**Kick-off: driverless three-way stacker**

Moulding plants are asking us for a truck that stores pallets at night without a driver. Their own automation teams will run and maintain it. Their racks stand too close together for a truck that turns in the aisle. We need a driverless three-way stacker: it takes a pallet from the left, from the right or from straight ahead.

**Load and racks**
- 1,000 kg on a plastic pallet 1,100 x 900 x 150 mm, entered along its 1,100 side through openings 80 mm high. The load centre is 550 mm from the fork heels.
- Lift 3,000 mm, laden, in 15 s or less.
- Aisle 1,480 mm wide. The pallet must change sides inside it, with the half turn taking no more than 15 s.
- Forks to hang on ISO 2328 class 2 bars, so that plants can use their spares.

**Site**
- Indoors, on concrete within 1% of level, following the magnetic track already in the floor.
- Doorways 2,800 mm high, passed with the forks down.
- Floor slabs allow 5 t for the empty truck.
- Travel at 1 m/s. People cross its path outside the aisles, and it must stop before it touches them. Anyone must be able to stop it by hand.
- Two shifts a day. Plants keep 48 V lead-acid batteries in trays 1,000 x 346 x 550 mm high, 550 kg each. One person must be able to change one from the side, without a crane.

**Business**
- 60 trucks a year.
- A mid-priced product: cost counts, but a truck that stands still at night costs the customer more.
- We are a steel fabrication and machining shop. At this volume no expensive tooling pays, and skilled welders are our bottleneck, so parts should locate themselves and come off few set-ups.

Please come back with a layout, the load cases and an honest list of what is still to be proved.

The designer's answer:

## What the aisle leaves

I make the truck 1,370 wide over legs and bumper, which leaves 55 a side in the 1,480 aisle, or 45 at the screw heads over the leg pins. The pallet's diagonal is 1,421, so it can turn there only if its centre stays near the aisle's middle while it turns. The load must therefore swing and shift together.

| Question | Chosen | Alternative | Why it loses |
|---|---|---|---|
| Reaching the rack | forks swing on an arm that shifts across | whole truck turns | plan diagonal with load √(1.37² + 2.93²) = 3.2 m |
| | | telescopic forks across the truck | no pick-up from ahead |
| Lifting 3,000 | two-stage mast | single mast | travel plus the carriage's roller spacing, 3,000 + 555, exceeds the 2,800 doorway |
| Shifting 1,240 | racks and a hydraulic motor | one cylinder | closed, it is longer than its stroke: about 1,400 in a 1,370 truck |

## Two bad positions for the load

**Out to the side.** The arm runs 620 each way and the load centre lies 715 from the swing axis, so the load hangs 1,335 from the truck's middle: 13.1 kN·m, or about 15.7 with arm and forks. The pallet then starts 790 from the middle, clear of the aisle's edge at 740.

**Straight ahead.** The load is 1,670 ahead of the mast rails: 16.4 kN·m, about 20 with the head.

## Mast

Each outer rail is a 150 x 65 x 20 channel. With the load ahead the two rails share 20 kN·m, and 5 more from the cylinders, which push 135 to the nose side. Each bends with 12.5 kN·m / 177,000 mm³ = 71 MPa at the band that holds it to the chassis.

The side case is harder, because a channel's web is a poor track. Side rollers in the ends of the main roller stubs take it: 15.7 / 0.61 = 26 kN on the mast and 15.7 / 0.555 = 28 kN on the carriage, against 36 kN static rating. They run on 50 x 5 strips of 450 HB steel welded to the webs.

Two cylinders of bore 50 push the inner mast. Two leaf chains double the travel, so 1,500 of stroke gives 3,000 of lift. At full lift each 40 mm rod stands 1,525 clear of its gland. It buckles at about 112 kN and carries at most 22.5.

## Arm, shift and swing

With the forks sideways, the load tries to tilt the arm by about 7.4 kN·m. Two racks 465 apart stop it. Their pinions share one upright shaft, so the top of the arm cannot run ahead of the bottom. Each rack sees 7.4 / 0.465 = 16 kN.

The forks hang from a 90 mm post in two taper roller bearings. It bends with 7.4 kN·m / 71,400 mm³ = about 104 MPa. The bearings sit in a turned cartridge bolted under the arm, so both seats are bored in one piece.

## What each axis needs and gets

Moving masses are estimates.

| Axis | Needs | Gets |
|---|---|---|
| Travel | 3% of 4.9 t for slope and rolling: 1.4 kN, 240 N·m | 500 N·m rated |
| Steering, standing | 0.6 x 21.6 kN x 36 mm = 470 N·m at the wheel's full 2,200 kg | 380 rated, 600 peak |
| Lift | 2 x 1,660 kg + 460 kg = 37 kN | 43 kN at 114 bar |
| Shift | 1,380 kg at 0.5 m/s² plus 5% friction: 1.4 kN; 0.1 x 25 kN x 22.5/50 in the shaft's bushes: 1.1 kN; 2.5 kN in all | 4 kN rated |
| Swing | about 720 kg·m² to 15°/s in 1 s, plus slope: 260 N·m | 600 N·m rated |

A reducing valve holds the swing gearbox to about 470 N·m. The 28:20 gears, less their losses, make that about 630 at the post. Pressing on a stop therefore cannot overload the gearbox.

## Chassis and battery

Two legs carry the load end, each on two 127 mm wheels in a rocker, so that both wheels stay loaded. The drive wheel is at the nose, with a sprung caster each side.

The battery lies across the truck behind a door on each side. Under it are three 60 mm steel plates, about 540 kg, and another 105 kg is welded into the nose. I estimate that this keeps 1,000 kg on the drive wheel with the load ahead.

## Pieces for 60 trucks a year

| Family | Material | Process | What it asks of the shape |
|---|---|---|---|
| Structural plates of chassis, mast, carriage and arm | S355 | laser, plasma or flame cut, welded | flat plates, mostly 10 to 50 thick; main plates of chassis and carriage, arm deck and chin tabbed into their neighbours |
| Rails, inner ties, head and shift beams | S355 | sawn | stock sections, few holes |
| Running strips, track bars | 450 HB wear steel | cut, preheated, welded | plain strips without holes |
| Pinions, idler and swing gears | 16MnCr5 | hobbed, case-hardened | one module for shift and swing |
| Racks | C45 | teeth cut, induction-hardened | screwed on, replaceable |
| Swing post, shift shaft | 42CrMo4 | turned; sawn and ground | round, keyed |
| Hood, lid, hatch, nose cover | ABS, 5 thick | vacuum-formed, routed | open shells |
| Cover blocks and ledges | PA12 | nylon powder printing | follow the shells' curves, no tool |
| Bumper | skinned foam | moulded | four pieces |

Bought: wheel drive, steering gearmotor, slewing bearing, power pack, cylinders, chains, forks, bearings, controllers, scanners, battery roller stands.

## Lines to a moving head

Three hoses and one cable run over pulleys beside the chain sheaves to the carriage. A second pulley there turns them down into an energy chain, which follows the arm. Each hose has unions at the carriage plate, so one length can be changed alone.

## Stopping

The brake gives 32 N·m x 20 / 0.165 m = 3.9 kN, or 0.79 m/s² on 4.9 t. From 1 m/s that is 0.63 m, about 0.8 with reaction time. It needs a grip of 0.4 under the drive wheel's 1,000 kg, so a dusty floor will lengthen it. At hand-over we measure a laden stop on the plant's dustiest floor and set the scanners' fields longer than that. Safety scanners watch the nose and both legs. Bumper strips, leg-tip edges and three red buttons back them up.

## Assembly and service

1. Weld, machine and paint the chassis, then lower the counterweight through the deck.
2. Fit rockers, casters, wheel drive, power pack, panel and battery.
3. Run the inner mast, with its carriage, into the outer mast. Crane the mast onto the legs, where its trunnions lie in saddles, then cap these and bolt the band.
4. Run the arm onto the beams, then add shaft, shift motor and forks.
5. Lay the lines, then fit bumper and covers.

To change the battery, unlatch and lift off the right-hand door, pull the plug, hook the empty roller stand on, undo the chock's two screws and roll the tray out. Then hook the second stand on in its place, roll the charged tray in and refit chock, plug and door.

## Check against the brief

- **1,000 kg, 3,000 lift:** met by calculation for stroke, 2 x 1,500, and force, 43 kN against 37. Stability at both bad positions isn't shown: it has to be worked out with the floor's lean and the mast's bending, then tested.
- **Lift in 15 s:** met, 13 s (27 L/min on 3,927 mm², doubled by the chains).
- **Half turn in 15 s:** met, 13 s with 1 s each to start and stop.
- **Turning in 1,480:** missed with the load as drawn on a floor 1% out of level; on a level one to be tested, since the pallet's corner passes only 13 from the aisle's edge. If the arm stopped 25 sooner, the corner would hit. The truck's error off the track and the load's lean must together stay under the 13. A floor 1% out of level leans the load 30 at 3,000, so the computer turns it only low, with the pallet just above the 145 high legs. It stores pallets 30 short of the arm's full reach, still 20 clear of the aisle's edge, so that the reach can be corrected both ways for the lean at each rack. Even just above the legs, the top of the load as drawn, 1,775 high, leans 19 and would hit, so loads that turn on such a floor must be lower. With their top 1,300 above the floor the lean alone uses up the 13; how much lower they must be is to be tested, and the plants are still to be asked whether their loads allow it.
- **Doorway 2,800:** met, 2,505.
- **Empty mass 5 t:** about 3.9 t estimated; to be weighed.
- **1 m/s:** met, the 330 drive wheel at 58 rpm gives 1.0 m/s.
- **Pallet openings 80:** met, the 35 thick blades lie 35 to 70 above the floor.
- **Magnetic track:** three guide sensors are fitted; how closely the truck follows is to be tested.
- **Parts that locate themselves:** missed on the mast, whose plates stay in jigs, since slots would cut into the rails' roller tracks. The main plates of chassis and carriage, like the arm's deck and chin, have tabs that sit in their neighbours' slots with 0.1 of play a side. Rolled plate varies in thickness by more than that, so these plates are laser cut, with slots drawn to each batch's measured thickness and tried first on an offcut. With plain edges each would need a jig; the tabs add cutting but save welders' time. The mast's saddles, the bumper carrier, the step covers, the shift beams with their uprights and loop posts, the arm's other plates, the fork carrier and the small brackets still need jigs. The set-ups per part are still to be counted.
- **Stopping before a person:** to be tested. The 66 mm bumper is shorter than a stop from 0.3 m/s (about 110 mm), so the scanners must do the work.
- **Stopping by hand:** met outside the aisles, one button on each side and one on the arm. Missed from the load end in an aisle with the forks up: the arm's button then rises to about 3,850, and those on the sides lie 1,180 behind the leg tips. A fourth button, low on the mast, has to be added; it isn't in the model yet.
- **ISO 2328 class 2 forks:** missed. 407 over the bars is right, but the lips are square where the standard slopes them, so plants' spares may not seat. The slope and its limits have to be taken from the standard and the lips milled to them, which may cost a set-up; then plants' spares are to be tried.
- **Battery:** fits, 5 clear at each side of the opening. One person needs a roller stand beside the truck, and from a loose one without stops 550 kg could roll off. So two bought stands for 550 kg come with each truck, one to take the spent battery and one to bring the charged one, with room beneath for the hand pallet truck that moves them. Each has screw feet that set its rollers 314 above the floor, level with the truck's, and a hook 2 thick, like the door's, for the sill 4 below the tray. A fixed stop closes its far end and a folding one the end at the truck. The stands are not modelled yet. The change and the running time per shift are to be tested.
- **Cost:** not costed. The forms for the ABS covers and the bumper's mould have to be priced against 60 trucks a year.
- **Standing still at night:** not shown. The welds' fatigue life at two shifts a day has to be worked out, and an endurance run made.

Other weak spots:
- At the ends of its shift the arm stands 24 from the racks.
- With the forks to the side, a pallet at floor level sits only 5 ahead of the leg edges, so the computer must lift it above the legs before drawing it in.
- Steering at standstill uses the motor's peak torque; its maker has to confirm for how long and how often it may.
- At full side reach a load wheel carries about 1,550 kg, which it may bear standing but not rolling, so the truck does not travel with the load out. Until the shift and swing encoders show the load back within the truck's width, the computer holds the truck still, and the safety controller stops it if it moves.

The slope of the fork bars' lips and the fourth stop button are not yet in the model that follows, and hold up its release.

design.py (build123d, millimetres) builds the pieces and their assembly, and ends with product, the parts list, where each made piece names the folder of its shop programs. Its other words: bodies: what moves as one, the first standing still; joins: how the copies of a body hold; joints: a tree, each at 0 in the pose drawn; stops: copies that meet at the end of a range; couples: gears, screws, belts and cables; rolls: how it runs on the floor; springs: their two ends; cables: drawn only; order: each copy with the way it comes from, and how far; show: about six seconds of the product at work; along: threaded on before the wire is fixed; carries: the load of its use; yearly: how many are made in a year; spec: the ratings, loads, sizes and flows of such a product; drives: what moves each axis; tools: tool points with their payload. Part 1 of 7:

FILE: design.py
"""Driverless three-way stacker, 1000 kg, 3000 mm lift. x across, the nose toward -y, the outer mast rails at y = 0."""

import functools
import math

from build123d import *


# ---- Chassis
HALF_WIDTH = 685
BODY_X, FRAME_T = 555, 15  # outer face and thickness of the side frames
INNER_X = BODY_X - FRAME_T
PLATE = 20  # the usual plate of chassis, mast and head
EDGE_BREAK = 0.3  # chamfer on the cut edges of the large plates that a hand meets
BASE_Z, DECK_Z = 45, 262  # undersides
BASE_TOP, DECK_TOP = BASE_Z + PLATE, DECK_Z + PLATE
BUMPER_END, BODY_REAR, BASE_REAR = -880, -465, -285
REAR_WALL_Y, BULKHEAD_Y = BODY_REAR - PLATE, -905  # their nose sides
FRAME_TOP, ARM_END, BAND_Z = 1065, -302, 937
NOSE_APEX, NOSE_ANGLE, NOSE_R, CORNER_R = -1565, 8.5, 3200, 230  # plan of the bumper
BUMPER_T, CARRIER_T, DECK_INSET, BUMPER_SEAM = 66, 6, 60, 449
CROSS_WALL_GAP = 1.5  # at each end, since the rolled carrier's width scatters
RIB_Z, EDGE_Z, STRIP_Z, STRIP_H = (140, 261), (45, 88, 92, 135), (90, 210), 24  # a switch strip lies behind each
STEP_T, STEP_R, STEP_KNEE = 6, 8, 222
DOOR_Y, DOOR_Z, DOOR_T = (-886, -514), (288, 982), 2
DOOR_MID = sum(DOOR_Y) / 2
DOOR_LATCH, SILL_Z, DOOR_HOOK = (DOOR_MID, 957), DECK_TOP + 28, (240, 14)  # the hook's length, and its depth behind the sill
STOP_BUTTON = (-691, 1024)
BAND_BOLTS = [(y, z) for y in (-425, -335) for z in (978, 1024)]
GUSSET_X, PROP_X = 485, 270
BALLAST_X, BALLAST_T, BALLAST_GAP = 495, 60, 6  # the counterweight is lowered through the deck into the painted frame, and carries the battery
BALLAST_TOP, BALLAST_BOLTS = BASE_TOP + 3 * BALLAST_T, [(x, DOOR_MID + y) for x in (-400, 400) for y in (-70, 70)]  # between the battery's tracks
NOSE_BALLAST, NOSE_BALLAST_AT = (320, 116), (375, -1328)  # welded in; it keeps 1000 kg on the drive wheel with the rated load ahead
REAR_PORTS, REAR_PORT = [(-229, 1110), (260, 1110)], (190, 50)  # the windows for hoses and looms also air the battery
KEY_SWITCH, PENDANT_SOCKET = (-790, 1020), (485, 890)  # the key is in the right side frame, the socket at the rear wall's right edge
LINER_T, BUSH_HOLE = 3, 30  # rubber on the edges that hoses and looms pass

# ---- Legs and load wheels
LEG_X, LEG_T, LEG_TOP, LEG_TIP = 510, 25, 145, 492
LEG_MID, LEG_GAP = (LEG_X + HALF_WIDTH) / 2, HALF_WIDTH - LEG_X - 2 * LEG_T
PIVOT_Y, PIVOT_Z, ROCK = 320, 85, 5  # each leg's two wheels rock about one pin and share its load: 1550 kg each at full side reach
LOAD_WHEEL_D, LOAD_WHEEL_W, WHEEL_PITCH = 127, 100, 165
LOAD_WHEEL_Y = [PIVOT_Y + s * WHEEL_PITCH / 2 for s in (-1, 1)]
WELD_PLAY = 1  # end play of what turns between two welded plates
AXLE_Z, WHEEL_BEARING, SHEAVE_BEARING, SEAT_TIGHT = LOAD_WHEEL_D / 2, (25, 62, 17), (35, 72, 17), 0.024
LINK_T, LINK_END, LINK_BUSH, AXLE_END, WHEEL_SPACER = 10, 30, 28, 20, 5
LINK_GAP = LEG_GAP - 2 * (LINK_T + WELD_PLAY)
BEARING_SPAN = LINK_GAP - 2 * WHEEL_SPACER
LEG_FLOOR_END, RUN_OUT = 150, (-520, -400)  # a floor closes each leg to a box, which side reach bends with 75 MPa; the base plate leaves it gradually ahead of the rear wall
LEG_TOP_END, LEG_BRIDGE, LEG_EDGE, LEG_EDGE_Z = 180, 44, (42, 8), 102
KEEPER, KEEPER_T, KEEPER_SCREW_Y = (175, 50), 5, 70  # it lies on the leg instead of sunk into it
KEEPER_SCREWS = [(PIVOT_Y + s * KEEPER_SCREW_Y, PIVOT_Z) for s in (-1, 1)]
SADDLE_X, SADDLE_T, TRUNNION_D, TRUNNION_Z, CAP_H, CAP_HALF, CAP_BOLT_Y = 590, 50, 60, 240, 50, 72, 50
TRUNNION_PLAY, TRUNNION_SHIM = 0.3, 2  # the shims are chosen to leave 0.5 a side

# ---- Tabs by which the welded plates of chassis and legs find each other: across the truck, along it, and in height
WALL_FEET, WALL_HEADS, BULKHEAD_FEET, GUSSETS, PROPS = ([(-b, -a), (a, b)] for a, b in ((260, 320), (565, 600), (515, INNER_X), (GUSSET_X - PLATE, GUSSET_X), (PROP_X - PLATE, PROP_X)))
BASE_TAB, LEG_TABS, SHELF_TAB, PROP_FEET = (-860, -810), [(-780, -730), (105, 140)], (-1090, -1030), [(-1340, -1300), (-960, -920)]
TIP_TAB, GUSSET_TAB, BULKHEAD_TAB = (90, 120), (400, 450), (990, 1025)
BRIDGE_TAB, TAB_HALF = 12, LEG_GAP / 2 + LEG_T  # half the width of the bridge's tab, and half the span over a leg's tabs

# ---- Covers. The hood's inside runs from the side frame's edge (first y, z) to the centre line (second y, z).
HOOD_ROWS = [((-1180, 440), (-1436, 440)), ((-1174, 560), (-1428, 590)), ((-1164, 690), (-1414, 740)), ((-1138, 800), (-1381, 885)),
             ((-1085, 910), (-1313, 1014)), ((-1000, 997), (-1210, 1122)), ((-895, 1050), (-1072, 1204)), ((-780, 1067), (-910, 1250)),
             ((-660, 1068), (-745, 1261)), ((-560, 1068), (-600, 1249)), ((-490, 1068), (-502, 1213)), ((-440, 1068), (-440, 1135))]
HOOD_REACH, HOOD_FULL = 559, 3.9  # the super-ellipse that crowns it across the truck
HOOD_STATIONS = [0, 70, 140, 210, 275, 335, 390, 435, 472, 501, 523, 539, 550, 556]
WALL, SEAM_Z, LID_GAP, HATCH_GAP, BOND = 5, 500, 2, 3, 0.08
LID_REAR = -750
LID_FRONT, LID_FRONT_SLOPE = [(0, 848, 4000), (330, 860, 700)], 15  # lower edge from the nose: x, z, radius
LID_SIDE, LID_SIDE_SLOPE = [(-1215, 935, 300), (-950, 1108, 450), (LID_REAR, 1137, 8)], 27  # and from the side: y, z, radius
LID_CORNER, LID_CORNER_R = (498, -1291), 8  # the two edges cross just short of this x and y
HATCH = [(-300, -1190, 90), (300, -1190, 90), (250, -880, 40), (-250, -880, 40)]
HATCH_LAND = 1142.5  # a flat under its front edge
LEDGE_X, LEDGE_SCREW_X, INSERT = 190, 150, (5, 6, 8)  # a brass insert's thread, diameter and length
LEDGES = {"Lid front ledge": (2.52, 3.02, 2.92), "Lid rear ledge": (7.7, 8.2, 7.83),  # rows at its two edges and at its screws
          "Hatch front ledge": (4.93, 5.42, 5.32), "Hatch rear ledge": (6.92, 7.42, 7.03)}
HOOD_BLOCKS = {"front": 1.6, "rear": 8.8}  # rows at which the hood is screwed to the side frames
BLOCK_T, BLOCK_LAND = 24, 3  # thickness of the covers' blocks, and of the blunt tip with which each ends under its shell
BLOCK_TIP_X = INNER_X - BLOCK_T + BLOCK_LAND
COVER_SCREW = (-1145, (DECK_TOP + SEAM_Z) / 2)
LAMP_LINE = [(518, 1010), (505, 977), (489, 953), (466, 936), (436, 925), (398, 918), (352, 914)]  # x, z on the lid
LAMP_W, LAMP_T, CELL, CELL_STUD, CELL_WASHER = 50, 9, (72, 30, 5), 17, 1.6
SCANNER_Y, SCANNER_Z, SCANNER_D = -1432, (338, 415), 70
SCANNER_DIP = 8  # it looks down, so that its plane is under 200 from 1.1 m ahead of the bumper and finds a person who lies there

# ---- Drive and steering
STEER_Y, WHEEL_D, WHEEL_W, WELL_R = -1145, 330, 145, 235
WHEEL_Z = WHEEL_D / 2
SHELF_Z, SHELF_T, SHELF_FRONT = 405, 30, -1385
SHELF_TOP = SHELF_Z + SHELF_T
SLEW_BORE, SLEW_D, SLEW_H, SLEW_STEP, SLEW_RACE, SLEW_IN, SLEW_OUT, SLEW_BOLTS = 210, 380, 40, 5, 297, 240, 350, 12
FLANGE_Z = SHELF_TOP + SLEW_STEP  # the bearing is bedded on a film of steel-filled resin, which is left out
RING_Z = FLANGE_Z + SLEW_H
STEER_MODULE, RING_TEETH, STEER_TEETH, RING_T = 4, 76, 19, 19.6
STEER_RANGE, CASE_HALF, CASE_Z = 92.5, 100, 340  # the gearbox's shoulder meets a stop at each end
STEER_MOTOR_X = STEER_MODULE * (RING_TEETH + STEER_TEETH) / 2
PILLAR_H, PILLARS, BRACKET_T, GEARMOTOR_PCD = 95, [(262, -75), (262, 75)], 15, 90
BRACKET_Z = SHELF_TOP + PILLAR_H
MOTOR_D, MOTOR_TOP, LAYSHAFT_X, HUB_PCD = 190, 760, 120, 110
BRAKE_H, BRAKE_PCD = 63.9, 132
SPUR_RATIO, BEVEL_RATIO = 3.25, 6.15  # 20 : 1
CASTER_X, CASTER_Y, CASTER_D, CASTER_W, CASTER_TRAIL = 400, -1115, 178, 73, 42
CASTER_TRAVEL, CASTER_SPRING = (-4, 8), (84, 8, 38)  # down and up; the spring's diameter, wire and fitted length
CASTER_BOLTS = [(x, y) for x in (-72, 72) for y in (-52, 52)]

# ---- Power pack, battery and electrics
TANK_X, TANK_Y, TANK_W, TANK_H, TANK_WALL, TANK_FOOT_T, TANK_LID_T = -375, -1075, 250, 260, 8, 6, 20  # 12 L of oil, of which the lift takes 6
TANK_TOP = SHELF_TOP + TANK_FOOT_T + TANK_H + TANK_LID_T
TANK_SCREWS = [(x, y) for x in (-95, 95) for y in (-145, 145)]
MANIFOLD_H, MANIFOLD_SCREWS, FILLER = 70, [(x, y) for x in (-75, 75) for y in (-75, 75)], (-105, 0)
PORTS, PHASES, PUMP_STUD_Z = (-45, 0, 45), (-30, 0, 30), 935  # PHASES: the studs U, V and W of a motor
MOTOR_STUD = (-72, 712)  # y and z of the travel motor's studs, in a recess under the brake
DRAIN_Z, LEVEL_Z = 18, 215  # on the tank's wall
BATTERY, BATTERY_Z, TRACK_Y, TRACK_SCREW_X = (1000, 346, 550), SILL_Z + 4, 140, 470
TRACK_H, TRACK_SCREWS = BATTERY_Z - BALLAST_TOP, [(x, DOOR_MID + y) for x in (-TRACK_SCREW_X, TRACK_SCREW_X) for y in (-TRACK_Y, TRACK_Y)]
CHOCK_X, CHOCK_SCREW_Y = 517, 40
BATTERY_PLUG, BATTERY_PLUG_AT, BATTERY_PLUG_SCREWS = (130, 70, 35), (375, 915), [(-45, -14), (-45, 14)]  # over the battery, an arm's reach inside the right door
PANEL_X, PANEL_Z, PANEL_T = (-205, 525), (560, 1050), 10
PANEL_Y = BULKHEAD_Y - PANEL_T
PANEL_SCREWS = [(x, z) for x in (PANEL_X[0] + 15, PANEL_X[1] - 15) for z in (PANEL_Z[0] + 15, PANEL_Z[1] - 15)]
DEVICES = {"Motor controller": ((212, 155, 60), [(-70, 935), (165, 935)]),  # width, height, depth; x, z on the panel
           "Contactor": ((56, 110, 70), [(305, 935), (375, 935)]), "Main fuse": ((36, 120, 40), [(460, 935)]), "Precharge resistor": ((30, 100, 20), [(-62, 630)]),
           "Converter": ((150, 100, 50), [(-100, 770)]), "Steering controller": ((170, 120, 50), [(165, 770)]),
           "Computer": ((200, 130, 55), [(405, 780)]), "Radio": ((100, 80, 35), [(12, 630)]), "Horn": ((90, 110, 45), [(-132, 630)]),
           "Steering fuse": ((30, 100, 35), [(30, 770)]), "Converter fuse": ((30, 100, 35), [(277, 770)]), "Safety controller": ((180, 110, 45), [(162, 630)])}
BOARD, BOARD_AT, BOARD_LIFT = (240, 100, 1.6), (380, 635), 12
PLUG_ROWS = {40: ("feedback", "supply", "computer", "controller", "contactor"), -40: ("relays", "brake", "valves", "lamps", "scanners", "enable")}
PLUGS = {name: (-95 + 38 * k, y) for y, names in PLUG_ROWS.items() for k, name in enumerate(names)}
BOARD_HOLES = [(x, y) for x in (-116, 116) for y in (-45, 45)] + [(-41, -1), (41, -1)]
GUIDE_SENSORS, GUIDE_SCREW_X = [(0, -1415), (0, -330), (-300, -330)], 90
STRAP = (365, -1405)
LOOM_HOLE = (130, -1400)

# ---- Mast. As drawn, the carriage stands LOWER above its rest, and the inner mast half of that.
LIFT, LOWER = 3000, 490
RAIL_W, RAIL_H, RAIL_T, MAST_GAP = 150, 65, 20, 5  # the gap lies between the two masts
OUTER_X, OUTER_Z = 520, (150, 2505)
INNER_RAIL_X, INNER_RAIL_Y, INNER_Z = OUTER_X - RAIL_H - MAST_GAP, -5, (320, 2490)
INNER_FRONT = INNER_RAIL_Y - RAIL_W / 2
MAST_ROLLER_Z, CARRIAGE_ROLLER_Z = (420, 1030), (610, 1165)  # at full side reach, 15.7 kN m, a side roller bears 26 kN on the mast and 28 on the carriage
RUNNING_W, RUNNING_T, RUNNING_L = 50, 5, 2170  # a hard strip on each rail's web: the side rollers press it with 1470 MPa, and it first yields at 2100
ROLLER, STUB_COLLAR, STUB_L = (60, 109.6, 31), 6, 42  # rollers come in steps of 0.4 to suit the rail
SIDE_ROLLER, SIDE_REACH, SIDE_PLAY = (14, 40, 26), 45, 0.3  # in each stub's end
STUB_BORE, STUB_FLOOR, ROLLER_SHIM = 50, 2.5, 0.5  # the shims set the side play
FOOT_Y, FOOT_Z, FOOT_T, FOOT_R, FOOT_TOP = -265, (185, 295), 15, 25, 320
BAND_Y, BAND_T, BAND_SHIM = (-452, 55), 15, 5
TIE_Y, TIE_Z, LIP_T, LIP_X, LIP_Y, LIP_BACK = -236, (1985, 2090), 20, 550, -285, -186
TIE_T, KNEE_T, KNEE_H = LIP_BACK - TIE_Y, 30, TIE_Z[1] - TIE_Z[0]
U_BOLT_D, U_BOLT_Z = 10, sum(TIE_Z) / 2
INNER_TIE_X, INNER_TIE_Z = 440, (375, 970, 1567, 1760)  # the two lower ties lie at the mast rollers
INNER_TIE, MAST_POST, POST_WALL = (40, 120), (80, 60), 8  # the ties are flat bars, mitred at 45 degrees to pass the cylinders; side reach bends them with 90 MPa
TIE_FRONT = INNER_FRONT - INNER_TIE[0]
HEAD_BEAM, HEAD_BEAM_X, HEAD_WALL, TOP_T = (160, 150), 524, 10, 15
HEAD_Z = INNER_Z[1] - HEAD_BEAM[1]
TOP_HOLES = [(s * 400, INNER_FRONT - HEAD_BEAM[0] / 2) for s in (-1, 1)]  # hold the top plate while its edges are broken; the beam closes them from below
CYLINDER_X, CYLINDER_Y, BARREL_D, BARREL_L, BORE_D, ROD_D, PAD_SCREW_Y = 455, -135, 62, 1730, 50, 40, 31
CYLINDERS, SADDLE_SHIM = [(s * CYLINDER_X, CYLINDER_Y) for s in (-1, 1)], OUTER_X - KNEE_T - CYLINDER_X - BARREL_D / 2
U_BOLT_R = (BARREL_D + U_BOLT_D) / 2
U_BOLT_Y = [CYLINDER_Y + s * U_BOLT_R for s in (-1, 1)]
CHAIN_X, SHEAVE_Y, SHEAVE_Z, SHEAVE_D, SHEAVE_W, RUN_R, CHAIN_D = 320, -90, 2260, 150, 42, 65, 18
HANGER_T, HANGER_GAP, SHEAVE_PIN = 15, 50, 35
HOSE_PITCH, HOSE_D, CABLE_D = 31, 14, 12
HOSE_X = [CHAIN_X - k * HOSE_PITCH for k in (2, 3, 4)]
PULLEY_W = 3 * HOSE_PITCH + 3
ANCHOR_Z, ANCHOR_T, ANCHOR_W = 1860, 25, 60
ANCHOR_RISE, ANCHOR_STUD, ANCHOR_EYE, THIN_NUT, FULL_NUT = 20, 80, 60, 8, 14.8  # the studs give each chain 12 of adjustment either way
LIP_Z, CLAMP_Y, CLAMP_H, CABLE_X = TIE_Z[0] - LIP_T, -203, 43, 246
CLAMP_SCREWS = [(x + s * 20, CLAMP_Y) for x in (-HOSE_X[1], CABLE_X) for s in (-1, 1)]
FIXED_RUN_Y, LIVE_RUN_Y = SHEAVE_Y - RUN_R, SHEAVE_Y + RUN_R
CABLE_SKEW = RUN_R * math.sqrt(0.5)  # the cable's pulley stands at 45 degrees
CABLE_PULLEY = (CABLE_X - CABLE_SKEW, FIXED_RUN_Y + CABLE_SKEW, SHEAVE_Z)
SIDE_LAMP_BOX, SIDE_LAMP_Z, SIDE_LAMP_Y, SIDE_LAMP_OFFSET, SIDE_LAMP_SCREW = (100, 25, 290), 1530, 14, 28, 112
WIRE_SENSOR = (150, -160)
TEE_Y = -205

# ---- Carriage and shift
CHEEK_X, CHEEK_FRONT = INNER_RAIL_X - RAIL_T - RUNNING_T - SIDE_REACH, -52
BEAM, BEAM_WALL, BEAM_Y, BEAM_Z = 100, 10, 170, (735, 1170)
BEAM_FRONT, BEAM_TOP = BEAM_Y + BEAM, BEAM_Z[1] + BEAM
HEAD_MID = (BEAM_Z[0] + BEAM_TOP) / 2  # the running gear is the same above and below
TRACK_BAR, TRACK_BAR_Y, CROSS_Z = 30, 235, 760
WEAR_Y, WEAR_T, FENCE_Y, CARRIAGE_TIE_Z = (221, 251), 6, 209, 1185
UPRIGHT, UPRIGHT_WALL, UPRIGHT_MITRES = 80, 8, (60, 30)  # its foot is mitred to pass the guide rollers, its head to pass the top plate
UPRIGHT_Z = (BEAM_Z[0] + 5, BEAM_TOP - 15)  # its ends, on the side of the beams
CARRIAGE_TAB = (40, 75)  # plate, strut and tie are tabbed through the cheeks between roller stubs and uprights
LOOP_Y, LOOP_Z, LOOP_W, GUARD_X, GUARD_T = 165, 1715, 4 * HOSE_PITCH + 3, 655, 6  # the pulley that turns the head's lines down to the energy chain
RISERS = [((k - 1.5) * HOSE_PITCH, LOOP_Y - RUN_R) for k in range(4)]
SLACK_Z, SLACK_SCREW, CARRIAGE_MODULE = 900, 32, (150, 60)  # the slack-chain sensors and the module that reads them
MODULE, PINION_TEETH, SWING_TEETH, FACE, BACKLASH = 5, 20, 28, 40, 0.3
PINION_R, RACK_PITCH_LINE, RACK_HALF, GEAR_Z = MODULE * PINION_TEETH / 2, 30, 670, 1215
RACK_SEAT, RACK_SCREWS = 25, [(120 * k, -18) for k in range(-5, 6)]  # from the pitch line
SHIFT, ARM_X = 1240, -595  # the arm travels flush with the legs; it runs 25 further out to turn an 1100 x 900 pallet in a 1480 aisle
SHIFT_RANGE = [s * SHIFT / 2 - ARM_X for s in (-1, 1)]
RACK_GAPS = [ARM_X + k * math.pi * MODULE for k in range(-4, 81)]
SHAFT_Y, SHAFT_D, SHAFT_PLAY, BUSH_D, BUSH_TIGHT = BEAM_FRONT + RACK_PITCH_LINE + PINION_R, 45, 0.05, 55, 0.09
SHIFT_MOTOR_Y = SHAFT_Y + 2 * PINION_R
KEEPER_W = 80
E_CHAIN, E_CHAIN_WALL, E_CHAIN_R, E_CHAIN_END, E_CHAIN_TAIL = (70, 26), 4, 80, 50, 60  # the energy chain: section, bend, end brackets, and the links that always lie in the tray
TRAY_Y, TRAY_Z, TRAY_T, TRAY_W, TRAY_LIP, TRAY_X = FENCE_Y + GUARD_T / 2 - 1, 925, 2, 76, 28, (-E_CHAIN_TAIL - E_CHAIN_END, 660)
E_CHAIN_Z = [TRAY_Z + TRAY_T + E_CHAIN[1] / 2 + 2 * E_CHAIN_R * k for k in (0, 1)]  # its lower and upper run
BEND_X = SHIFT / 2 + 3 - SHIFT_RANGE[1] / 2  # the bend goes half as far as the arm, and stays ahead of it
E_CHAIN_SCREWS = [(-E_CHAIN_END / 2, s * 20) for s in (-1, 1)]

# ---- Arm and swing
ARM_HALF, ARM_T, ARM_TOP, ARM_BACK, ARM_FRONT, ARM_NOSE, CHIN_Z, SUMP_Y, SUMP_Z = 90, 10, 1304, 330, 815, 1050, 1090, 605, 575
ARM_IN, ARM_BOTTOM = ARM_HALF - ARM_T, 2 * HEAD_MID - ARM_TOP
BACK_Y, BACK_Z = 255, (845, 1165)
ARM_WINDOW, BACK_WINDOW, RIB_WINDOW_Z = (90, 160, 20), (-25, 1025), 850  # for hoses and cables
GUIDE_ROLLER, WEIGHT_ROLLER = (52, 24, 20, 40), (72, 29, 24, 49.5)  # diameter, width, stud, its length
WEIGHT_THREAD, STUD_SPACER = 25, 8  # the spacer brings the nut on to the threaded part of the stud
ECCENTRIC = (24, 18, 1)  # diameter, length and offset of the guide rollers' collars, which set the pinions' backlash
GUIDE_ROLLERS = [(x, TRACK_BAR_Y + s * ((TRACK_BAR + GUIDE_ROLLER[0]) / 2 + 0.1)) for x in (-52, 52) for s in (-1, 1)]
GUIDE_HOLES = [(x + ECCENTRIC[2], y) for x, y in GUIDE_ROLLERS]
WEIGHT_ROLLERS = [(x, BEAM_Z[0] + BEAM + WEAR_T + WEIGHT_ROLLER[0] / 2) for x in (-45, 45)]
BRIDGE_Y, BRIDGE_SCREWS, BRIDGE_DOWELS = (515, SUMP_Y), [(x, y) for x in (-24, 24) for y in (537, 581)], [(-60, 560), (60, 560)]
ARM_DECK_Z, ARM_DECK_Y, ORBIT_PCD = 1180, 390, 90
SHIFT_MOTOR_L, SWING_MOTOR_L, MOTOR_PILOT = 225, 240, 60
SWING_HUB_TOP = GEAR_Z + FACE + 20  # the swing gear's hub is long enough for two keys, which bear 60 MPa at the rated 600 N m
POST_Y, POST_D, POST_PCD, POST_FLANGE, POST_SPIGOT, GEAR_SEAT, POST_FILLET = 955, 90, 130, 25, 50, 65, 1.5  # the rated load bends it with 105 MPa
IDLER_Y = POST_Y - MODULE * (SWING_TEETH + PINION_TEETH) / 2
SWING_MOTOR_Y = IDLER_Y - 2 * PINION_R
HOUSING_Z, HOUSING_D, HOUSING_PILOT, HOUSING_FLANGE, HOUSING_PCD = (1042, 1210), 145, 140, (198, 25), 166  # a cartridge, bolted under the chin
SEAL_D, SEAL_H, HOUSING_NIPPLE_Z = 100, 12, 1084
BEARING_Z = (HOUSING_Z[0] + SEAL_H + 2, HOUSING_Z[1] - SEAL_H - 2)  # outer faces of the two bearings
HOUSING_SCREWS = [(i * HOUSING_PCD / math.sqrt(8), j * HOUSING_PCD / math.sqrt(8)) for i in (-1, 1) for j in (-1, 1)]
POST_TAB, MOTOR_TAB = (POST_Y - 60, POST_Y + 60), (SHIFT_MOTOR_Y - 30, SHIFT_MOTOR_Y + 30)  # deck and chin are tabbed through the sides
HEAD_BUTTON_Y = 1020
SIDE_COVER, UPPER_COVER, COVER_T = (335, 812, 725, 1148), (335, 1047, 1154, 1300), 3
SIDE_COVER_SCREWS = [(y, z) for y in (350, 575, 797) for z in (740, 1133)]
UPPER_COVER_SCREWS = [(y, z) for y in (350, 1020) for z in (1168, 1286)]
TOP_COVER_SCREWS = [(x, y) for x in (-85, 85) for y in (640, 1000)]
VALVE_Z, VALVE_SCREWS, MODULE_Y, MODULE_SCREW_X, ARM_PORT = 780, (-55, 55), 685, 58, (0, 650)
VALVE_COILS = [35 * (k - 1.5) for k in range(4)]  # out and back for the shift, left and right for the swing

# ---- Forks (ISO 2328 class 2A: bars 407 over their lips, 76 above the blade's underside) and the load
FORK_Z, FORK_W, FORK_T, FORK_L, FORK_Y = 525, 100, 35, 1070, 250  # lowered, the blades lie from 35 to 70 above the floor
BAR_X, BAR_T, BAR_H, BAR_L, BAR_LAND, LIP = 100, 30, 90, 720, 110, (16, 13)
BAR_Z = (FORK_Z + 76, FORK_Z + 76 + 407)
HEEL_X = BAR_X + BAR_T + FORK_T
WEB_Y, WEB_T = 80, 15
NOTCH, NOTCH_Y = (16, 8), [s * (FORK_Y + 50 * k) for s in (-1, 1) for k in (-1, 0, 1)]  # for the forks' locking screws
SWING_STOP_Y, SWING_STOP_Z, STOP_WASHER = 155, 55, 2.5  # the two screws that end the swing are set by their washers
TIP_H, LEAD_GROOVE, LEAD_GROOVE_TOP = 25, (6, 5), 830  # the tip sensors' leads are potted into the forks' flanks
TIP_X, TIP_Z = HEEL_X + FORK_L, FORK_Z + FORK_T - TIP_H / 2
PALLET, PALLET_DECK, CRATE, TIERS = (1100, 900, 150), 50, (530, 366, 325), 5
PALLET_X, PALLET_Z = HEEL_X + 5 + PALLET[0] / 2, FORK_Z + FORK_T + PALLET_DECK - PALLET[2]
KEYS = {25: (8, 7, 4, 3.3), 32: (10, 8, 5, 3.3), 45: (14, 9, 5.5, 3.8), 65: (18, 11, 7, 4.4)}  # DIN 6885 by shaft: width, height, depth in shaft, in hub
CIRCLIPS = {25: (1.2, 23.9, 1.3), 35: (1.5, 33, 1.6), 45: (1.75, 42.5, 1.85), 60: (2, 57, 2.15)}  # DIN 471 by shaft: thickness, groove, its width
CIRCLIP_RINGS = {25: (4.4, 3, 2, 4, 4.2), 35: (5.6, 3.9, 2.5, 5, 5), 45: (6.7, 4.7, 2.5, 5, 5.6), 60: (7.4, 5.8, 2.5, 6, 6.5)}  # lug, back, plier hole, lug's width, gap

CUT = Mode.SUBTRACT
X, Y, Z = Vector(1, 0, 0), Vector(0, 1, 0), Vector(0, 0, 1)
SIDES = (-1, 1)


# ======== Sketches and features
def rounded_line(points, closed):
    """A wire through (u, v) corners; a third number rounds that corner."""
    ends, count = [], len(points)
    for k, p in enumerate(points):
        here = Vector(*p[:2])
        if len(p) < 3:
            ends.append((here, None, here))
            continue
        a, b = ((Vector(*points[i % count][:2]) - here).normalized() for i in (k - 1, k + 1))
        half = math.radians(a.get_angle(b)) / 2
        ends.append((here + a * (p[2] / math.tan(half)), here + (a + b).normalized() * (p[2] / math.sin(half) - p[2]), here + b * (p[2] / math.tan(half))))
    edges = []
    for k, (start, middle, end) in enumerate(ends):
        if middle is not None:
            edges.append(Edge.make_three_point_arc(start, middle, end))
        if (closed or k < count - 1) and (ends[(k + 1) % count][0] - end).length > 1e-6:
            edges.append(Edge.make_line(end, ends[(k + 1) % count][0]))
    return Wire(edges)


def outline(*points):
    with BuildSketch() as sketch:
        add(Face(rounded_line(points, True)))
    return sketch.sketch


def rect(u0, u1, v0, v1, r=0):
    return outline(*[(u, v, r) if r else (u, v) for u, v in ((u0, v0), (u1, v0), (u1, v1), (u0, v1))])


def slot(length, width):
    with BuildSketch() as sketch:
        SlotOverall(length, width)
    return sketch.sketch


def disc(d):
    with BuildSketch() as sketch:
        Circle(d / 2)
    return sketch.sketch


def mirrored(*half):
    """The corners of a symmetric outline from those of one half."""
    return [*half, *[(-p[0], *p[1:]) for p in half[::-1] if p[0]]]


def strip(centre_line, t):
    """Section of a bent strip."""
    with BuildSketch() as sketch:
        trace(rounded_line(centre_line, False).edges(), t)
    return sketch.sketch


def section(*points):
    """Half section (r, z) of a round piece."""
    return Plane.XZ * outline(*points)


def circle(d, count, start=0):
    return [(d / 2 * math.cos(a), d / 2 * math.sin(a)) for a in (math.radians(start + 360 * k / count) for k in range(count))]


def around(centre, points):
    return [(centre[0] + u, centre[1] + v) for u, v in points]


def holes(d, points):
    with Locations(*[p[:2] for p in points]):
        Hole(d / 2)


def rod(d, start, way, length, mode=Mode.ADD):
    with Locations(Plane(origin=start, z_dir=way)):
        Cylinder(d / 2, length, align=(Align.CENTER, Align.CENTER, Align.MIN), mode=mode)


def blind(d, start, way, depth):
    """A hole with the point that its drill leaves."""
    rod(d, start, way, depth, CUT)
    with Locations(Plane(origin=Vector(start) + way * depth, z_dir=way)):
        Cone(d / 2, 0, 0.3 * d, align=(Align.CENTER, Align.CENTER, Align.MIN), mode=CUT)


def block(x0, x1, y0, y1, z0, z1, mode=Mode.ADD):
    with Locations((x0, y0, z0)):
        Box(x1 - x0, y1 - y0, z1 - z0, align=Align.MIN, mode=mode)


def tab_slot(u0, u1, v0, v1, t):
    """Takes another plate's tab with 0.1 of play a side; for cutting, it is drawn to the batch's measured thickness."""
    extrude(rect(u0 - 0.1, u1 + 0.1, v0 - 0.1, v1 + 0.1), t, Z, mode=CUT)


def tube_section(w, h, wall):
    with BuildSketch() as sketch:
        RectangleRounded(w, h, 1.5 * wall)
        RectangleRounded(w - 2 * wall, h - 2 * wall, 0.5 * wall, mode=CUT)
    return sketch.sketch


def gear(module, teeth):
    """20 degree involute teeth, the first on +x, with the roots that a hob leaves."""
    pitch, angle, nose_r = module * teeth / 2, math.radians(20), 0.2 * module
    involute = lambda a: math.tan(a) - a
    gap = (math.pi * module + BACKLASH) / 4
    deep, aside = 1.25 * module - nose_r, gap - 1.25 * module * math.tan(angle) - nose_r * (1 - math.sin(angle)) / math.cos(angle)
    root = []  # radius, and angle from the middle of the gap
    for a in ((math.pi / 2 - angle) * k / 6 for k in range(7)):
        x, y = deep * math.tan(a) + nose_r * math.sin(a), pitch - deep - nose_r * math.cos(a)
        root.append((math.hypot(x, y), math.atan2(x, y) - (deep * math.tan(a) - aside) / pitch))
    radii = [root[-1][0] + (pitch + module - root[-1][0]) * (k / 5) ** 1.5 for k in range(1, 6)]
    flank = root[-1:] + [(r, gap / pitch + involute(math.acos(pitch * math.cos(angle) / r)) - involute(angle)) for r in radii]
    at = lambda r, a: Vector(r * math.cos(a), r * math.sin(a))
    step, edges = 2 * math.pi / teeth, []
    for middle in ((k + 0.5) * step for k in range(teeth)):
        edges += [Edge.make_spline([at(r, middle + s * a) for r, a in curve]) for s in SIDES for curve in (root, flank)]
        edges.append(Edge.make_three_point_arc(*[at(root[0][0], middle + s * root[0][1]) for s in (-1, 0, 1)]))
        edges.append(Edge.make_three_point_arc(*[at(radii[-1], middle + step / 2 + s * (step / 2 - flank[-1][1])) for s in (-1, 0, 1)]))
    with BuildSketch() as sketch:
        add(Face(Wire(edges)))
    return sketch.sketch


def seat_bore(d, z0, z1):
    """H7 bore with lead-ins."""
    revolve(section((0, z0), (d / 2 + 1, z0), (d / 2, z0 + 1), (d / 2, z1 - 1), (d / 2 + 1, z1), (0, z1)), Axis.Z, mode=CUT)


def keyed_bore(d, z0, z1):
    """The same with its keyway toward +x."""
    seat_bore(d, z0, z1)
    block(0, d / 2 + KEYS[d][3], -KEYS[d][0] / 2, KEYS[d][0] / 2, z0, z1, CUT)


def key_slot(d, z, length):
    """Outline of a key on the +x side of a shaft, on the floor of its seat."""
    with BuildSketch(Plane.YZ.offset(d / 2 - KEYS[d][2])) as sketch:
        with Locations((0, z)):
            SlotOverall(length, KEYS[d][0], rotation=90)
    return sketch.sketch


def nose(inset, rear=BUMPER_END):
    """Plan of the bumper, drawn in by inset."""
    slope, x = math.radians(NOSE_ANGLE), HALF_WIDTH - inset
    apex = NOSE_APEX + inset / math.cos(slope)
    corner = apex + x * math.tan(slope)
    return [(-x, rear), (-x, corner, CORNER_R - inset), (0, apex, NOSE_R - inset), (x, corner, CORNER_R - inset), (x, rear)]


# ======== The hood's surface: x across the truck, row along HOOD_ROWS, lift above its inside
HOOD_CURVES = [Edge.make_spline([Vector(0, *row[k]) for row in HOOD_ROWS], parameters=list(range(len(HOOD_ROWS)))).geom_adaptor() for k in (0, 1)]


def hood_inside(x, row):
    full = lambda u: (1 - abs(u / HOOD_REACH) ** HOOD_FULL) ** (1 / HOOD_FULL)
    edge, middle = (Vector(curve.Value(row)) for curve in HOOD_CURVES)
    return edge + (middle - edge) * ((full(x) - full(BODY_X)) / (1 - full(BODY_X))) + X * x


def hood_normal(x, row):
    return (hood_inside(x + 0.01, row) - hood_inside(x - 0.01, row)).cross(hood_inside(x, row + 0.001) - hood_inside(x, row - 0.001)).normalized()


def hood_point(x, row, lift=0):
    u = x
    for _ in range(6 if lift else 0):
        u = x - lift * hood_normal(u, row).X
    p = hood_inside(u, row) + hood_normal(u, row) * lift
    return Vector(x, p.Y, p.Z)


def hood_row(x, way, value, last=7):
    """The row at which the inside reaches value along way."""
    low, high = 0, last
    for _ in range(24):
        middle = (low + high) / 2
        low, high = (middle, high) if hood_inside(x, middle).dot(way) < value else (low, middle)
    return low


def hood_spot(x, row):
    """A plane on the outside of the shell."""
    return Plane(origin=hood_inside(x, row) + hood_normal(x, row) * WALL, z_dir=hood_normal(x, row))


def frame_edge(row, inset):
    """(y, z) inside the hood's edge, on the side frame."""
    p, along = hood_inside(BODY_X, row), (hood_inside(BODY_X, row + 0.01) - hood_inside(BODY_X, row - 0.01)).normalized()
    return (p.Y + inset * along.Z, p.Z - inset * along.Y)


def closed_spline(points, *corners):
    way = [points[-1], *corners, points[0]]
    return Wire([Edge.make_spline(points, parameters=list(range(len(points)))), *(Edge.make_line(a, b) for a, b in zip(way, way[1:]))])


ACROSS = [-x for x in HOOD_STATIONS[:0:-1]] + HOOD_STATIONS


@functools.cache
def hood_body(lift):
    """All that lies under the hood's surface."""
    rows = [k / 4 for k in range(4 * len(HOOD_ROWS) - 3)]
    skin = Face.make_surface_from_array_of_points([[hood_point(x, row, lift) for row in rows] for x in ACROSS], min_deg=3, max_deg=3)
    return Solid.extrude(skin, Vector(0, 0.3, -1) * (1000 - 10 * lift))


@functools.cache
def hood_shell():
    with BuildPart() as shell:
        add(hood_body(WALL))
        block(-BODY_X, BODY_X, NOSE_APEX, BODY_REAR, SEAM_Z, 1400, Mode.INTERSECT)
        add(hood_body(0), mode=CUT)
    return shell.part


def lid_front(gap=0, beyond=0, top=1300):
    """The lid's edge seen from the nose, drawn in by gap, and led on beyond the corner."""
    end, (x, z, _) = LID_CORNER[0] + beyond, LID_FRONT[-1]
    half = [(x, z + gap, r) for x, z, r in [*LID_FRONT, (end, z + (end - x) * math.tan(math.radians(LID_FRONT_SLOPE)), LID_CORNER_R)]]
    return [(-end, top), *[(-x, z, r) for x, z, r in half[:0:-1]], *half, (end, top)]


def lid_side(gap=0, beyond=0, top=1300):
    end, (y, z, _) = LID_CORNER[1] - beyond, LID_SIDE[0]
    corners = [(y - gap, z + gap, r - gap) for y, z, r in [(end, z + (end - y) * math.tan(math.radians(LID_SIDE_SLOPE)), LID_CORNER_R), *LID_SIDE]]
    return [(corners[0][0], top), *corners, (corners[-1][0], top)]


def hatch_line(gap):
    return rounded_line(HATCH, True).offset_2d(-gap) if gap else rounded_line(HATCH, True)


def ledge_screws(*names):
    return [hood_spot(s * LEDGE_SCREW_X, LEDGES[name][2]) for name in names for s in SIDES]


def lamp_planes(s):
    """Planes along a corner lamp, on the lid."""
    spots = [hood_spot(s * x, hood_row(x, Z, z)) for x, z in LAMP_LINE]
    ways = [spots[min(k + 1, len(spots) - 1)].origin - spots[max(k - 1, 0)].origin for k in range(len(spots))]
    return [Plane(origin=p.origin, x_dir=way - p.z_dir * way.dot(p.z_dir), z_dir=p.z_dir) for p, way in zip(spots, ways)]


def cover_line(lift):
    """Plan of the lower nose cover."""
    return [Vector(x, hood_point(x, hood_row(x, Z, SEAM_Z), lift).Y) for x in ACROSS]


def cover_plan(lift):
    with BuildSketch() as sketch:
        add(Face(closed_spline(cover_line(lift), *[Vector(s * HOOD_STATIONS[-1], -1100 - lift) for s in (1, -1)])))
    return sketch.sketch


# ======== Chassis
def make_base_plate():
    with BuildPart() as p:
        rear = mirrored((LEG_X, BUMPER_END), (LEG_X, RUN_OUT[0]), (GUSSET_X + 6, RUN_OUT[1], 150), (GUSSET_X + 6, BASE_REAR))
        extrude(outline(*nose(BUMPER_T + CARRIER_T), *rear), PLATE, Z)
        extrude(rect(-LEG_X - LEG_T, LEG_X + LEG_T, *BASE_TAB), PLATE, Z)
        for foot in WALL_FEET:
            for y in (BUMPER_END - PLATE, REAR_WALL_Y):
                tab_slot(*foot, y, y + PLATE, PLATE)
        holes(2 * WELL_R, [(0, STEER_Y)])
        holes(290, [(s * CASTER_X, CASTER_Y) for s in SIDES])
        holes(20, BALLAST_BOLTS)
        holes(6, [STRAP, *[(x + s * GUIDE_SCREW_X, y) for x, y in GUIDE_SENSORS for s in SIDES]])
        holes(24, GUIDE_SENSORS)
    return p.part


CARRIER_LINE = nose(BUMPER_T + CARRIER_T / 2)
CARRIER_PORTS = [(0, NOSE_APEX + 90, z - BASE_Z) for z in STRIP_Z]


def make_bumper_carrier():
    with BuildPart() as p:
        extrude(strip(CARRIER_LINE, CARRIER_T), DECK_Z - BASE_Z, Z)
        for port in CARRIER_PORTS:  # leads of the switch strips
            rod(10, port, Y, 30, CUT)
    return p.part


def make_cross_wall():
    with BuildPart() as p:
        x = HALF_WIDTH - BUMPER_T - CARRIER_T - CROSS_WALL_GAP
        extrude(rect(-x, x, BASE_TOP, DECK_Z), PLATE, Z)
        for foot, head in zip(WALL_FEET, WALL_HEADS):
            extrude(rect(*foot, BASE_Z, BASE_TOP + PLATE), PLATE, Z)
            extrude(rect(*head, DECK_Z - PLATE, DECK_TOP), PLATE, Z)
    return p.part


def make_ballast_plate():
    with BuildPart() as p:
        extrude(rect(-BALLAST_X, BALLAST_X, BUMPER_END + BALLAST_GAP, REAR_WALL_Y - BALLAST_GAP, 20), BALLAST_T, Z)
        holes(22, BALLAST_BOLTS)
    return p.part


def make_battery_floor():  # the counterweight's top plate
    with BuildPart() as p:
        add(make_ballast_plate())
        for x, y in TRACK_SCREWS:
            blind(8, (x, y, BALLAST_T), -Z, 20)
    return p.part


def make_nose_ballast():
    with BuildPart() as p:
        w, d = NOSE_BALLAST
        extrude(rect(-w / 2, w / 2, -d / 2, d / 2, 20), BALLAST_T, Z)
    return p.part


def make_deck():
    with BuildPart() as p:
        bay = mirrored((BALLAST_X + BALLAST_GAP, REAR_WALL_Y), (BALLAST_X + BALLAST_GAP, BUMPER_END, BALLAST_GAP))
        extrude(outline(*nose(DECK_INSET, REAR_WALL_Y), *bay), PLATE, Z)
        holes(2 * WELL_R, [(0, STEER_Y)])
        holes(12, [at for s in SIDES for at in around((s * CASTER_X, CASTER_Y), CASTER_BOLTS)])
        holes(10, [(s * CHOCK_X, DOOR_MID + k * CHOCK_SCREW_Y) for s in SIDES for k in SIDES])
        holes(BUSH_HOLE, [LOOM_HOLE])
        for head, foot, prop in zip(WALL_HEADS, BULKHEAD_FEET, PROPS):
            tab_slot(*head, BUMPER_END - PLATE, BUMPER_END, PLATE)
            tab_slot(*foot, BULKHEAD_Y, BULKHEAD_Y + PLATE, PLATE)
            for y in PROP_FEET:
                tab_slot(*prop, *y, PLATE)
    return p.part


def make_side_frame():
    with BuildPart() as p:
        with BuildSketch():
            with BuildLine():
                edge = Spline([frame_edge(k / 2, 2) for k in range(1, 15)])
                front, top = (edge @ 0).X, edge @ 1
                Polyline(top, (ARM_END, FRAME_TOP), (ARM_END, BAND_Z), (BODY_REAR, BAND_Z), (BODY_REAR, DECK_TOP), (front, DECK_TOP), edge @ 0)
            make_face()
        extrude(amount=FRAME_T)
        extrude(rect(DOOR_Y[0] + 8, DOOR_Y[1] - 8, SILL_Z, 942, 2), FRAME_T, Z, mode=CUT)  # the battery's way out
        holes(56, [STOP_BUTTON])
        holes(14, BAND_BOLTS)
        tab_slot(BULKHEAD_Y, BULKHEAD_Y + PLATE, *BULKHEAD_TAB, FRAME_T)
        tab_slot(*SHELF_TAB, SHELF_Z, SHELF_TOP, FRAME_T)
        holes(8, [DOOR_LATCH])
        holes(5.5, [COVER_SCREW, *[frame_edge(row, 28) for row in HOOD_BLOCKS.values()]])
    return p.part


def make_side_frame_right():
    with BuildPart() as p:
        add(make_side_frame())
        holes(56, [KEY_SWITCH])
    return p.part


def make_button_plate():
    with BuildPart() as p:
        extrude(rect(-45, 45, -36, 36, 5), COVER_T, Z)
        Hole(22.3 / 2)  # IEC 60947-5-1 panel hole
    return p.part


def make_bulkhead():
    with BuildPart() as p:
        extrude(outline((-INNER_X, DECK_TOP), (INNER_X, DECK_TOP), (INNER_X, 1040), (INNER_X - 20, 1060), (20 - INNER_X, 1060), (-INNER_X, 1040)), PLATE, Z)
        extrude(rect(-BODY_X, BODY_X, *BULKHEAD_TAB), PLATE, Z)
        for foot in BULKHEAD_FEET:
            extrude(rect(*foot, DECK_Z, DECK_TOP + PLATE), PLATE, Z)
        holes(8, PANEL_SCREWS)
        holes(6, around(BATTERY_PLUG_AT, BATTERY_PLUG_SCREWS))
    return p.part


def make_rear_wall():
    with BuildPart() as p:
        with BuildSketch():
            with BuildLine():
                stations = [-INNER_X, *ACROSS[3:-3], INNER_X]
                arch = Spline([(x, hood_inside(x, hood_row(x, Y, BODY_REAR, len(HOOD_ROWS) - 1)).Z - 4) for x in stations])
                half = [(LEG_X, BASE_TOP), (LEG_X, LEG_TOP), (HALF_WIDTH, LEG_TOP), (HALF_WIDTH, STEP_KNEE), (HALF_WIDTH - DECK_INSET, DECK_TOP), (INNER_X, DECK_TOP)]
                Polyline(arch @ 0, *[(-x, z) for x, z in half[::-1]], *half, arch @ 1)
            make_face()
            with Locations(*REAR_PORTS):
                SlotOverall(*REAR_PORT, mode=CUT)
        extrude(amount=PLATE)
        for foot, gusset in zip(WALL_FEET, GUSSETS):
            extrude(rect(*foot, BASE_Z, BASE_TOP + PLATE), PLATE, Z)
            tab_slot(*gusset, *GUSSET_TAB, PLATE)
        holes(56, [PENDANT_SOCKET])
    return p.part


def make_drive_shelf():
    with BuildPart() as p:
        extrude(outline(*mirrored((260, SHELF_FRONT), (470, -1300), (INNER_X, -1165), (INNER_X, BULKHEAD_Y))), SHELF_T, Z)
        extrude(rect(-BODY_X, BODY_X, *SHELF_TAB), SHELF_T, Z)
        holes(SLEW_RACE + 3, [(0, STEER_Y)])
        holes(12, around((0, STEER_Y), circle(SLEW_OUT, SLEW_BOLTS, 15)))
        holes(16, around((0, STEER_Y), PILLARS))
        holes(10, around((TANK_X, TANK_Y), TANK_SCREWS))
        for s in SIDES:
            rod(6, (s * 52, SHELF_FRONT, SHELF_T / 2), Y, 18, CUT)
    return p.part


def make_steering_stop():
    with BuildPart() as p:
        extrude(rect(114, 154, CASE_Z + 5, SHELF_Z), PLATE, Z)
    return p.part


def make_shelf_prop():
    with BuildPart() as p:
        extrude(rect(-1365, BULKHEAD_Y, DECK_TOP, SHELF_Z), PLATE, Z)
        for foot in PROP_FEET:
            extrude(rect(*foot, DECK_Z, DECK_TOP + PLATE), PLATE, Z)
    return p.part


def make_gusset():
    with BuildPart() as p:
        extrude(outline((BODY_REAR, BASE_TOP), (BASE_REAR, BASE_TOP), (BASE_REAR, 450), (BODY_REAR, 570)), PLATE, Z)
        extrude(rect(REAR_WALL_Y, BODY_REAR + PLATE, *GUSSET_TAB), PLATE, Z)
    return p.part


STEP_LINE = [(HALF_WIDTH - STEP_T / 2, LEG_TOP), (HALF_WIDTH - STEP_T / 2, STEP_KNEE - 1, STEP_R + STEP_T / 2), (HALF_WIDTH - DECK_INSET + 2.2, DECK_TOP - 6.2)]


def make_step_cover():
    with BuildPart() as p:
        extrude(strip(STEP_LINE, STEP_T), REAR_WALL_Y - BUMPER_END, Z)
    return p.part


def make_leg_plate():
    with BuildPart() as p:
        extrude(outline((BUMPER_END, BASE_Z), (-380, BASE_Z), (-360, BASE_TOP), (75, BASE_TOP), (115, 33), (445, 33), (LEG_TIP, 72), (LEG_TIP, LEG_TOP, 8), (BUMPER_END, LEG_TOP)), LEG_T, Z)
        for tab in LEG_TABS:
            tab_slot(*tab, BASE_TOP, BASE_TOP + PLATE, LEG_T)
            tab_slot(*tab, LEG_TOP - PLATE, LEG_TOP, LEG_T)
        tab_slot(PIVOT_Y - BRIDGE_TAB, PIVOT_Y + BRIDGE_TAB, LEG_TOP - PLATE, LEG_TOP, LEG_T)
        tab_slot(LEG_TIP - PLATE, LEG_TIP, *TIP_TAB, LEG_T)
        tab_slot(*BASE_TAB, BASE_Z, BASE_TOP, LEG_T)  # stays empty in the outer plates, where the leg bends little
        holes(25, [(PIVOT_Y, PIVOT_Z)])
        holes(8, KEEPER_SCREWS)
    return p.part


def make_leg_top():
    with BuildPart() as p:
        extrude(rect(-LEG_GAP / 2, LEG_GAP / 2, BUMPER_END, LEG_TOP_END), PLATE, Z)
        for tab in LEG_TABS:
            extrude(rect(-TAB_HALF, TAB_HALF, *tab), PLATE, Z)
    return p.part


def make_leg_floor():
    with BuildPart() as p:
        extrude(rect(-LEG_GAP / 2, LEG_GAP / 2, BUMPER_END, LEG_FLOOR_END), PLATE, Z)
        for tab in LEG_TABS:
            extrude(rect(-TAB_HALF, TAB_HALF, *tab), PLATE, Z)
    return p.part


def make_leg_tip():
    with BuildPart() as p:
        extrude(rect(-LEG_GAP / 2, LEG_GAP / 2, 72, LEG_TOP - 8), PLATE, Z)
        extrude(rect(-TAB_HALF, TAB_HALF, *TIP_TAB), PLATE, Z)
    return p.part


def make_leg_bridge():  # the rocker meets it at each end of its swing
    with BuildPart() as p:
        extrude(rect(-LEG_GAP / 2, LEG_GAP / 2, -LEG_BRIDGE / 2, LEG_BRIDGE / 2), PLATE, Z)
        extrude(rect(-TAB_HALF, TAB_HALF, -BRIDGE_TAB, BRIDGE_TAB), PLATE, Z)
    return p.part


AXLES = [(y - PIVOT_Y, AXLE_Z - PIVOT_Z) for y in LOAD_WHEEL_Y]


def make_rocker_link():
    rock, (end, drop) = math.radians(ROCK), AXLES[1]
    top = (LEG_TOP - PLATE - PIVOT_Z) * math.cos(rock) - LEG_BRIDGE / 2 * math.sin(rock)
    with BuildPart() as p:
        extrude(outline(*mirrored((end + LINK_END, drop - LINK_END, 20), (end + LINK_END, drop + LINK_END - 5, 20), (LEG_BRIDGE, top, 20))), LINK_T, Z)
        Hole(LINK_BUSH / 2)
        holes(AXLE_END, AXLES)
    return p.part


def make_wheel_axle():
    seat, end = WHEEL_BEARING[0] / 2 - 0.01, AXLE_END / 2 + 0.025
    half = [(seat, LINK_GAP / 2 - 0.5), (seat - 0.5, LINK_GAP / 2), (end, LINK_GAP / 2), (end, LINK_GAP / 2 + LINK_T - 1), (end - 0.5, LINK_GAP / 2 + LINK_T), (0, LINK_GAP / 2 + LINK_T)]
    with BuildPart() as p:
        revolve(section(*[(r, -z) for r, z in half[::-1]], *half), Axis.Z)
    return p.part


PIN_THREAD = 18


def make_wheel_pin():
    length = HALF_WIDTH - LEG_X - 1
    with BuildPart() as p:
        revolve(section((0, 0), (12.49, 0), (12.49, length - 1), (11.5, length), (0, length)), Axis.Z)
        blind(8, (0, 0, 0), Z, PIN_THREAD)
    return p.part


def sleeve(bore, d, length):
    with BuildPart() as p:
        rod(d, (0, 0, 0), Z, length)
        Hole(bore / 2 + 0.1)
    return p.part


def make_wheel_spacer():
    return sleeve(25, 32, WHEEL_SPACER)


def make_wheel_sleeve():
    return sleeve(25, 32, BEARING_SPAN - 2 * WHEEL_BEARING[2])


def make_pin_keeper():
    with BuildPart() as p:
        extrude(rect(PIVOT_Y - KEEPER[0] / 2, PIVOT_Y + KEEPER[0] / 2, PIVOT_Z - KEEPER[1] / 2, PIVOT_Z + KEEPER[1] / 2, 6), KEEPER_T, Z)
        holes(9, [*KEEPER_SCREWS, (PIVOT_Y, PIVOT_Z)])
    return p.part


def make_saddle():
    with BuildPart() as p:
        extrude(outline((-130, LEG_TOP), (148, LEG_TOP), (132, 215, 10), (92, TRUNNION_Z, 10), (-90, TRUNNION_Z, 10), (-120, 225, 10)), SADDLE_T, Z)
        holes(TRUNNION_D, [(0, TRUNNION_Z)])
        for s in SIDES:
            rod(16, (s * CAP_BOLT_Y, TRUNNION_Z, SADDLE_T / 2), -Y, 38, CUT)
    return p.part


def make_saddle_cap():
    with BuildPart() as p:
        extrude(outline(*mirrored((CAP_HALF, TRUNNION_Z), (CAP_HALF, TRUNNION_Z + CAP_H, 6))), SADDLE_T, Z)
        holes(TRUNNION_D, [(0, TRUNNION_Z)])
        for s in SIDES:
            rod(17.5, (s * CAP_BOLT_Y, TRUNNION_Z + CAP_H, SADDLE_T / 2), -Y, CAP_H, CUT)
    return p.part


def make_battery_chock():
    with BuildPart() as p:
        extrude(rect(-15, 15, -65, 65), 60, Z)
        holes(11, [(0, s * CHOCK_SCREW_Y) for s in SIDES])
    return p.part


def make_battery_door():
    with BuildPart() as p:
        (y0, y1), (z0, z1) = DOOR_Y, DOOR_Z
        extrude(outline((y0, z0, 4), (y1, z0, 4), (y1, z1, 28), (y0, z1, 28)), DOOR_T, Z)
        holes(9, [DOOR_LATCH])
    return p.part

HOOK_LINE = [(DOOR_T / 2, 26), (DOOR_T / 2, DOOR_T / 2, 1.5 * DOOR_T), (FRAME_T + 1.5 * DOOR_T, DOOR_T / 2, 1.5 * DOOR_T), (FRAME_T + 1.5 * DOOR_T, -DOOR_HOOK[1])]


def make_door_hook():  # the door hangs on the sill, and lifts out once its latch is undone by hand
    with BuildPart() as p:
        extrude(strip(HOOK_LINE, DOOR_T), DOOR_HOOK[0], Z)
    return p.part
